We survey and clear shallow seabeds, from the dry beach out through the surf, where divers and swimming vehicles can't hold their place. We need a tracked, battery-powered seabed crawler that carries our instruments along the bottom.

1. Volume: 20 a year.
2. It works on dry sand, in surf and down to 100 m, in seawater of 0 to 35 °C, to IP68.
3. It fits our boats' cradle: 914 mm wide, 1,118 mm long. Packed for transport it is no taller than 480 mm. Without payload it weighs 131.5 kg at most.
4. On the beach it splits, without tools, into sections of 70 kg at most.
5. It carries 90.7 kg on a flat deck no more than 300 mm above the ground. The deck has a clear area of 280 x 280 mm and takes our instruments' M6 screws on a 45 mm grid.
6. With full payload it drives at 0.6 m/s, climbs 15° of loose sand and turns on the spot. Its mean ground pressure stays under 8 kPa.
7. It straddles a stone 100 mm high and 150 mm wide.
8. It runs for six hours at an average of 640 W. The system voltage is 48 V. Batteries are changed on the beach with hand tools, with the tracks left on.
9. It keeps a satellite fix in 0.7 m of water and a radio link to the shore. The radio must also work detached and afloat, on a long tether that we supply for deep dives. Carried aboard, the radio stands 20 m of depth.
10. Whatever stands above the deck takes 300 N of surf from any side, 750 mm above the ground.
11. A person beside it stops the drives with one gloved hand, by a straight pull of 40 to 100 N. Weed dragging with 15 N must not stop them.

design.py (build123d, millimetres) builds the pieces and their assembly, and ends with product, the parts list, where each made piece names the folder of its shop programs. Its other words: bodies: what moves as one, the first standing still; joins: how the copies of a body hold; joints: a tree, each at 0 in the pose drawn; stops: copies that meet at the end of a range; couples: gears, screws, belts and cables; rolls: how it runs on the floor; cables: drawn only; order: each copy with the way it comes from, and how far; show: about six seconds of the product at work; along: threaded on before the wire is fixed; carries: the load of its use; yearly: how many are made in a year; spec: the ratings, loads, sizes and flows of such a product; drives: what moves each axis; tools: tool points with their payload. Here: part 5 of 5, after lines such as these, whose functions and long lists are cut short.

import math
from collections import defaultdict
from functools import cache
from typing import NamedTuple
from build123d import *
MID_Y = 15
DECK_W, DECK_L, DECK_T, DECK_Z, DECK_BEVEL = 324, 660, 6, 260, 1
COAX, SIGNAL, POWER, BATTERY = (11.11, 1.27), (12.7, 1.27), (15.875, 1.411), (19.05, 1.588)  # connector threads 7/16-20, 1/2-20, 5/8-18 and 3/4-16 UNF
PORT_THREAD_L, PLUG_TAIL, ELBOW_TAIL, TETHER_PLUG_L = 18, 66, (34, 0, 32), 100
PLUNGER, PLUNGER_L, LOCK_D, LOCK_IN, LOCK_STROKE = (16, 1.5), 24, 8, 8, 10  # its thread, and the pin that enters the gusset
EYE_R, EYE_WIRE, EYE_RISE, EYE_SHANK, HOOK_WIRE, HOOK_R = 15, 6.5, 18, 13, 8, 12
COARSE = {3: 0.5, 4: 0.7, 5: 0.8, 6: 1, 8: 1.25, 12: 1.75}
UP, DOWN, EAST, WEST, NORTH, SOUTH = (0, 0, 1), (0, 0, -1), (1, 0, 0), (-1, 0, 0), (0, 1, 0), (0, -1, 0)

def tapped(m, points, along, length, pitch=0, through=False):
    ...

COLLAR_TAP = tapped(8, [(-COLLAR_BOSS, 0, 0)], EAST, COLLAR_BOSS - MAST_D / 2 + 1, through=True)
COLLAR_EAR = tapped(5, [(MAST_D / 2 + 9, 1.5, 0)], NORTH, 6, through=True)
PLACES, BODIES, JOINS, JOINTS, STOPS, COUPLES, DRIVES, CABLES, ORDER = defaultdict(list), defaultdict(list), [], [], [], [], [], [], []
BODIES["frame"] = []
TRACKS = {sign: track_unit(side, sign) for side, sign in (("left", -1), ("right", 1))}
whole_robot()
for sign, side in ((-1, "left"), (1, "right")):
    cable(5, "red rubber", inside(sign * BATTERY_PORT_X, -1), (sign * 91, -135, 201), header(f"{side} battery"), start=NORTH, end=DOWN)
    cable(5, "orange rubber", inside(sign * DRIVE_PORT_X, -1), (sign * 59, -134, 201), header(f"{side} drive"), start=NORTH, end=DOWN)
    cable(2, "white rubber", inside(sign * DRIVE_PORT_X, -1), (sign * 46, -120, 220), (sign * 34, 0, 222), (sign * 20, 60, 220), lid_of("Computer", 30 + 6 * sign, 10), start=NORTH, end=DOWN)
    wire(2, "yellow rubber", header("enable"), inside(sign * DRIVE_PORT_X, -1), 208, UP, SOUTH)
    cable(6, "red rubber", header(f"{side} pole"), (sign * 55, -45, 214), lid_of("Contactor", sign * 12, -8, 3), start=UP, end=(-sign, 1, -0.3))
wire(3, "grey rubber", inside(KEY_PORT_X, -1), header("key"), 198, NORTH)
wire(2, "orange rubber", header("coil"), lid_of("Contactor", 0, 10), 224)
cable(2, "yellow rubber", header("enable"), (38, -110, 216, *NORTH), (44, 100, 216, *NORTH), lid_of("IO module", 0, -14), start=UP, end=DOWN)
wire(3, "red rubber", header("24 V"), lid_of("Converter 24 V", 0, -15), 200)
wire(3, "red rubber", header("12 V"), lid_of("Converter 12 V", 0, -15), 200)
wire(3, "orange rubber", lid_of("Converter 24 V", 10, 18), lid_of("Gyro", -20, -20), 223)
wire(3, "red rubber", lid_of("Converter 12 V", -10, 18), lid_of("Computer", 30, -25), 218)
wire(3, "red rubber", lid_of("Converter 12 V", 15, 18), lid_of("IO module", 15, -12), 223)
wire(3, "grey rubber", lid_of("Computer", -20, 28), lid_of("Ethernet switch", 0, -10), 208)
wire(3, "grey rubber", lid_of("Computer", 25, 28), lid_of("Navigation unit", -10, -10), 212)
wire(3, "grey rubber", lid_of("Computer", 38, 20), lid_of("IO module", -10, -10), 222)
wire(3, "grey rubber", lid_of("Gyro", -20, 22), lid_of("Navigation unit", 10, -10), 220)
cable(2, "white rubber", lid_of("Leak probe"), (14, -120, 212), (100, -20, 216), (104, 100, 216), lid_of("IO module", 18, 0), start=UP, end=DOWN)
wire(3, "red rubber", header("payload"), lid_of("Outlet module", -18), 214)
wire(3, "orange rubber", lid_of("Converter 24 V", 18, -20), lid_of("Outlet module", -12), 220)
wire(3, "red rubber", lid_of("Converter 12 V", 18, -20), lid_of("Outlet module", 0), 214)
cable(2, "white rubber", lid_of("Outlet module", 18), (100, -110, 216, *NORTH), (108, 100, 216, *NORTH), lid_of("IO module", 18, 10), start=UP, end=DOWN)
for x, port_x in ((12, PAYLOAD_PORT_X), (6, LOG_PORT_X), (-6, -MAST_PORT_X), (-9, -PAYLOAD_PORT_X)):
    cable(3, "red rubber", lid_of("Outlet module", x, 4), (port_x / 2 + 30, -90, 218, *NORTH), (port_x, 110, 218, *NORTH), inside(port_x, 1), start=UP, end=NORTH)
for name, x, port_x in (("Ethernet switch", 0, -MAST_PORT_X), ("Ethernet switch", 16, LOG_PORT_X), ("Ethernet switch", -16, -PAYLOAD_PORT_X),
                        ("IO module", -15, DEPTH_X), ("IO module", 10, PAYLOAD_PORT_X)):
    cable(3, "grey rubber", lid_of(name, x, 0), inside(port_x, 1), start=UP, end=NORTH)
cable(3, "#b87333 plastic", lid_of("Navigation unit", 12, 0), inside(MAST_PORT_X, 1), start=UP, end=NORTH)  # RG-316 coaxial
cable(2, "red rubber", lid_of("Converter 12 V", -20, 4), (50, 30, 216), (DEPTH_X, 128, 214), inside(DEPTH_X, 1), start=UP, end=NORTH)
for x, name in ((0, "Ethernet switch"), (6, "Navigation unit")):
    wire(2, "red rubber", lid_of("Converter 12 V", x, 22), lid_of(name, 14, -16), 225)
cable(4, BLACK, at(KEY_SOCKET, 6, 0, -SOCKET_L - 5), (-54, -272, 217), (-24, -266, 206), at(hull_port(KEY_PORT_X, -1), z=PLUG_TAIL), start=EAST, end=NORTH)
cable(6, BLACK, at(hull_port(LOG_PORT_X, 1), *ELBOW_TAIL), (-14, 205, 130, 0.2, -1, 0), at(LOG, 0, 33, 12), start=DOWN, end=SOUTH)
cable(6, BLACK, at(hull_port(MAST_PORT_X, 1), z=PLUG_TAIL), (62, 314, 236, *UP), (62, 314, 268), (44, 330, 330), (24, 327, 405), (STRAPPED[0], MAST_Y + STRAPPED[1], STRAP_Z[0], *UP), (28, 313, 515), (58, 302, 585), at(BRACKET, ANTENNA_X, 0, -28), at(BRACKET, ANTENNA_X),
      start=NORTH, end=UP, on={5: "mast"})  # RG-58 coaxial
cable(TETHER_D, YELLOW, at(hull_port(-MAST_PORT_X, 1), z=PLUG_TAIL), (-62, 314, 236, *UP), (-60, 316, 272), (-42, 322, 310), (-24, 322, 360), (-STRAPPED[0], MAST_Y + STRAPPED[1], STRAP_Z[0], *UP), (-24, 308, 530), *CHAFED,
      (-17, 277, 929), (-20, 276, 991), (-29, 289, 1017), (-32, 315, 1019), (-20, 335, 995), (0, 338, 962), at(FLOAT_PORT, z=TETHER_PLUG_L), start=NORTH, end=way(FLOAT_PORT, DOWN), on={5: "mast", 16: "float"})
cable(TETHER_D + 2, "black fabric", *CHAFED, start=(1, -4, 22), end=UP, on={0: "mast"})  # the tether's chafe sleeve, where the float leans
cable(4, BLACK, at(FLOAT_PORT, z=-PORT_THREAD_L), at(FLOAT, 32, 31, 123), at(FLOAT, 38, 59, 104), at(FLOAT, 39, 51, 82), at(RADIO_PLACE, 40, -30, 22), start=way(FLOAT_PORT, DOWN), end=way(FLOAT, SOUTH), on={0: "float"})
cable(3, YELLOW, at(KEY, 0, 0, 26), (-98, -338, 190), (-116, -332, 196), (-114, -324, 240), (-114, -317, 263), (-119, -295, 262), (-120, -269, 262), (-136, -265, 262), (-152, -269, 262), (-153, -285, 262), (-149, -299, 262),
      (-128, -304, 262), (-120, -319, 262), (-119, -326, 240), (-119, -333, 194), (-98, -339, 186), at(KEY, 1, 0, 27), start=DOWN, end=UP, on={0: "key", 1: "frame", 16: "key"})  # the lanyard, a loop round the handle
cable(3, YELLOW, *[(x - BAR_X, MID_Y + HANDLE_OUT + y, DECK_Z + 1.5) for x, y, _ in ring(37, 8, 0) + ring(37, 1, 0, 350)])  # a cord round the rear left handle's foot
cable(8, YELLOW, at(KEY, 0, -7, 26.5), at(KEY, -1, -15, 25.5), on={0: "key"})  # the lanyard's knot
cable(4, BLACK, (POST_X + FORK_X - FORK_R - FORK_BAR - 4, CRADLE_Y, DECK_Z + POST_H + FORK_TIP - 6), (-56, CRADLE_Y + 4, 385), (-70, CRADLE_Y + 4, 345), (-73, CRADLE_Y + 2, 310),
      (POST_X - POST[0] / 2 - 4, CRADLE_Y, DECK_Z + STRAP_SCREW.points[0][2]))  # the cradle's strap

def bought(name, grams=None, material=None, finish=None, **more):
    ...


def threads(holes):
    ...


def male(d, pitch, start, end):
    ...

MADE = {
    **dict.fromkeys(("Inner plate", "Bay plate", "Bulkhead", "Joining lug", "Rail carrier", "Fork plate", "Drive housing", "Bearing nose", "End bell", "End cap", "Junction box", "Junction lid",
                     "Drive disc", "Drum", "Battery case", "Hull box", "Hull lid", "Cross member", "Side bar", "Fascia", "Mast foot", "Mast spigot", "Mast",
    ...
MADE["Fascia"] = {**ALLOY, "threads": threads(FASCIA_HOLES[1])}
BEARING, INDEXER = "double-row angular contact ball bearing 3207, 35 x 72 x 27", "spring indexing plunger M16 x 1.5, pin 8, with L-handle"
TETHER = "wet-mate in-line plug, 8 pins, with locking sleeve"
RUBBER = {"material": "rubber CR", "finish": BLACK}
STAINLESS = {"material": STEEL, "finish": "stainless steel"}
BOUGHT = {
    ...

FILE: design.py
    "Relief valve": bought("pressure relief valve 1/2-20, opens outward at 0.7 bar", 35, threads=male(*SIGNAL, 0, -PORT_THREAD_L), **STAINLESS),
    "Vent plug": bought("vent plug 1/2-20 with O-ring", 35, threads=male(*SIGNAL, 0, -PORT_THREAD_L), **STAINLESS),
    "Reed switch": bought("potted reed switch M8, 200 V 0.5 A", 12, threads=male(8, COARSE[8], 0, -9), **STAINLESS),
    "Power socket": bought("wet-mate bulkhead connector 5/8-18 with O-ring, 4 x 25 A and 4 signal pins", 75, threads=male(*POWER, 0, -PORT_THREAD_L), **STAINLESS),
    "Signal socket": bought("wet-mate bulkhead connector 1/2-20 with O-ring, 8 x 5 A", 45, threads=male(*SIGNAL, 0, -PORT_THREAD_L), **STAINLESS),
    "Battery socket": bought("wet-mate bulkhead connector 3/4-16 with O-ring, 4 x 25 A", 95, threads=male(*BATTERY, 0, -PORT_THREAD_L), **STAINLESS),
    "Coaxial socket": bought("wet-mate coaxial bulkhead connector 7/16-20 with O-ring, 50 ohm to 3 GHz", 40, threads=male(*COAX, 0, -PORT_THREAD_L), **STAINLESS),
    "Battery plug": bought("wet-mate battery plug with locking sleeve, straight", 55, **RUBBER), "Battery elbow": bought("wet-mate battery plug with locking sleeve, right angle", 55, **RUBBER),
    "Dock plug": bought("wet-mate battery plug, blind-mating, keyed, flanged, right angle", 70, **RUBBER),
    "Dock socket": bought("wet-mate battery socket, blind-mating, keyed, flanged, with O-ring, 4 x 25 A", 110, **STAINLESS),
    "Section socket": bought("wet-mate battery socket, flanged, with moulded right-angle lead", 90, **STAINLESS),
    "Coaxial plug": bought("wet-mate coaxial plug with locking sleeve, 50 ohm", 28, **RUBBER),
    "Socket nut": bought("thin nut 1/2-20 UNF", threads=threads(tapped(SIGNAL[0], [(0, 0, 0)], UP, 6, SIGNAL[1], True)), **STAINLESS),
    "Power plug": bought("wet-mate power plug with locking sleeve, straight", 45, **RUBBER), "Power elbow": bought("wet-mate power plug with locking sleeve, right angle", 45, **RUBBER),
    "Signal plug": bought("wet-mate plug with locking sleeve, 8 pins, straight", 30, **RUBBER), "Signal elbow": bought("wet-mate plug with locking sleeve, 8 pins, right angle", 30, **RUBBER),
    "Blank plug": bought("wet-mate dummy plug, 8 pins", 15, **RUBBER),
    "Tether plug": bought(TETHER, 30, **RUBBER), "Locking sleeve": bought(TETHER, 18, "acetal (POM)", "#a81226 plastic"),
    "Key cap": bought("ribbed rubber end cap with snap knobs 12 x 20", **RUBBER),
    "Lower strap": bought("hook-and-loop strap 16 x 300", 6, "fabric", "black fabric"), "Upper strap": bought("hook-and-loop strap 16 x 250", 5, "fabric", "black fabric"),
    "Mast cap": bought("ribbed tube plug 40 x 2", material="TPE", finish="#1b1c1e plastic"),
    "Handle": bought("bridge handle, 128 between holes", 75, "PA6-GF30", "#1b1c1e plastic"), "Anode": bought("zinc disc anode 44", material="zinc", finish="zinc"),
    "Joining pin": bought("ball-lock pin 12.7, grip 43.2", **STAINLESS),
    "Plunger body": bought(INDEXER, threads=male(*PLUNGER, 0, -PLUNGER_L), **STAINLESS), "Mast lever": bought(INDEXER, **STAINLESS),
    "Pivot sleeve": bought("ground spacer 12 x 8.2 x 42", **STAINLESS), "Thrust washer": bought("thrust washer 12.5 x 24 x 1.6", material="acetal (POM)", finish="black plastic"),
    "Band clamp": bought("worm-drive hose clip 32-50", **STAINLESS), "Snap hook": bought("carbine snap hook 8 x 100", **STAINLESS),
    "Mast collar": bought("pipe clamp 40 with M8 boss", threads=threads(COLLAR_TAP) + threads(COLLAR_EAR), **STAINLESS),
    "Eye bolt": bought("eye bolt M8 x 13", threads=male(8, COARSE[8], 0, -EYE_SHANK), **STAINLESS),
    "Short sleeve": bought("compression limiter 9 x 6.4 x 17", **STAINLESS), "Long sleeve": bought("compression limiter 9 x 6.4 x 37", **STAINLESS),
    "Toothed washer M4": bought("serrated lock washer DIN 6798 A 4.3", **STAINLESS), "Toothed washer M6": bought("serrated lock washer DIN 6798 A 6.4", **STAINLESS),
    **{f"Washer M{m}": bought(f"ISO7089 M{m}", **STAINLESS) for m in (3, 4, 6, 8, 12)},
    "Float vent screw": bought("ISO7380 M5x8", **STAINLESS),
    **{name: bought(f"{standard} {name.split()[-1]}", **STAINLESS) for name in PLACES
       for kind, standard in (("Screw M", "ISO4762"), ("Sunk screw M", "ISO10642"), ("Button screw M", "ISO7380"), ("Locknut M", "ISO10511")) if name.startswith(kind)},
}

product = {
    "name": "Bayonet 150 tracked seabed crawler",
    "yearly": 20,
    "pieces": {**{name: {"folder": name.lower().replace(" ", "_"), **piece} for name, piece in MADE.items()}, **BOUGHT},
    "bodies": {**BODIES, "frame": ["Hull box-1"]},
    "joins": JOINS,
    "joints": JOINTS,
    "stops": STOPS,
    "couples": COUPLES,
    "drives": DRIVES,
    "rolls": {"along": [0, -1, 0], "wheels": [TRACKS[-1]["wheel"], TRACKS[1]["wheel"]]},
    "tools": [{"on": "Deck-1", "at": [0, MID_Y, DECK_Z], "payload_kg": 90.7}],
    "carries": [{"on": ["Deck-1"], "newtons": 890}],
    "cables": CABLES,
    "order": ORDER,
    "show": [{"move": {"roll": 700}, "seconds": 2.5}, {"move": {"roll": -300}, "seconds": 2.5}, {"move": {"roll": 0}, "seconds": 1}],
    "spec": {"size": [914, 1118, None], "grams": 131500, "volts": 48, "watts": 640, "ip": 68, "run_hours": 6},
}
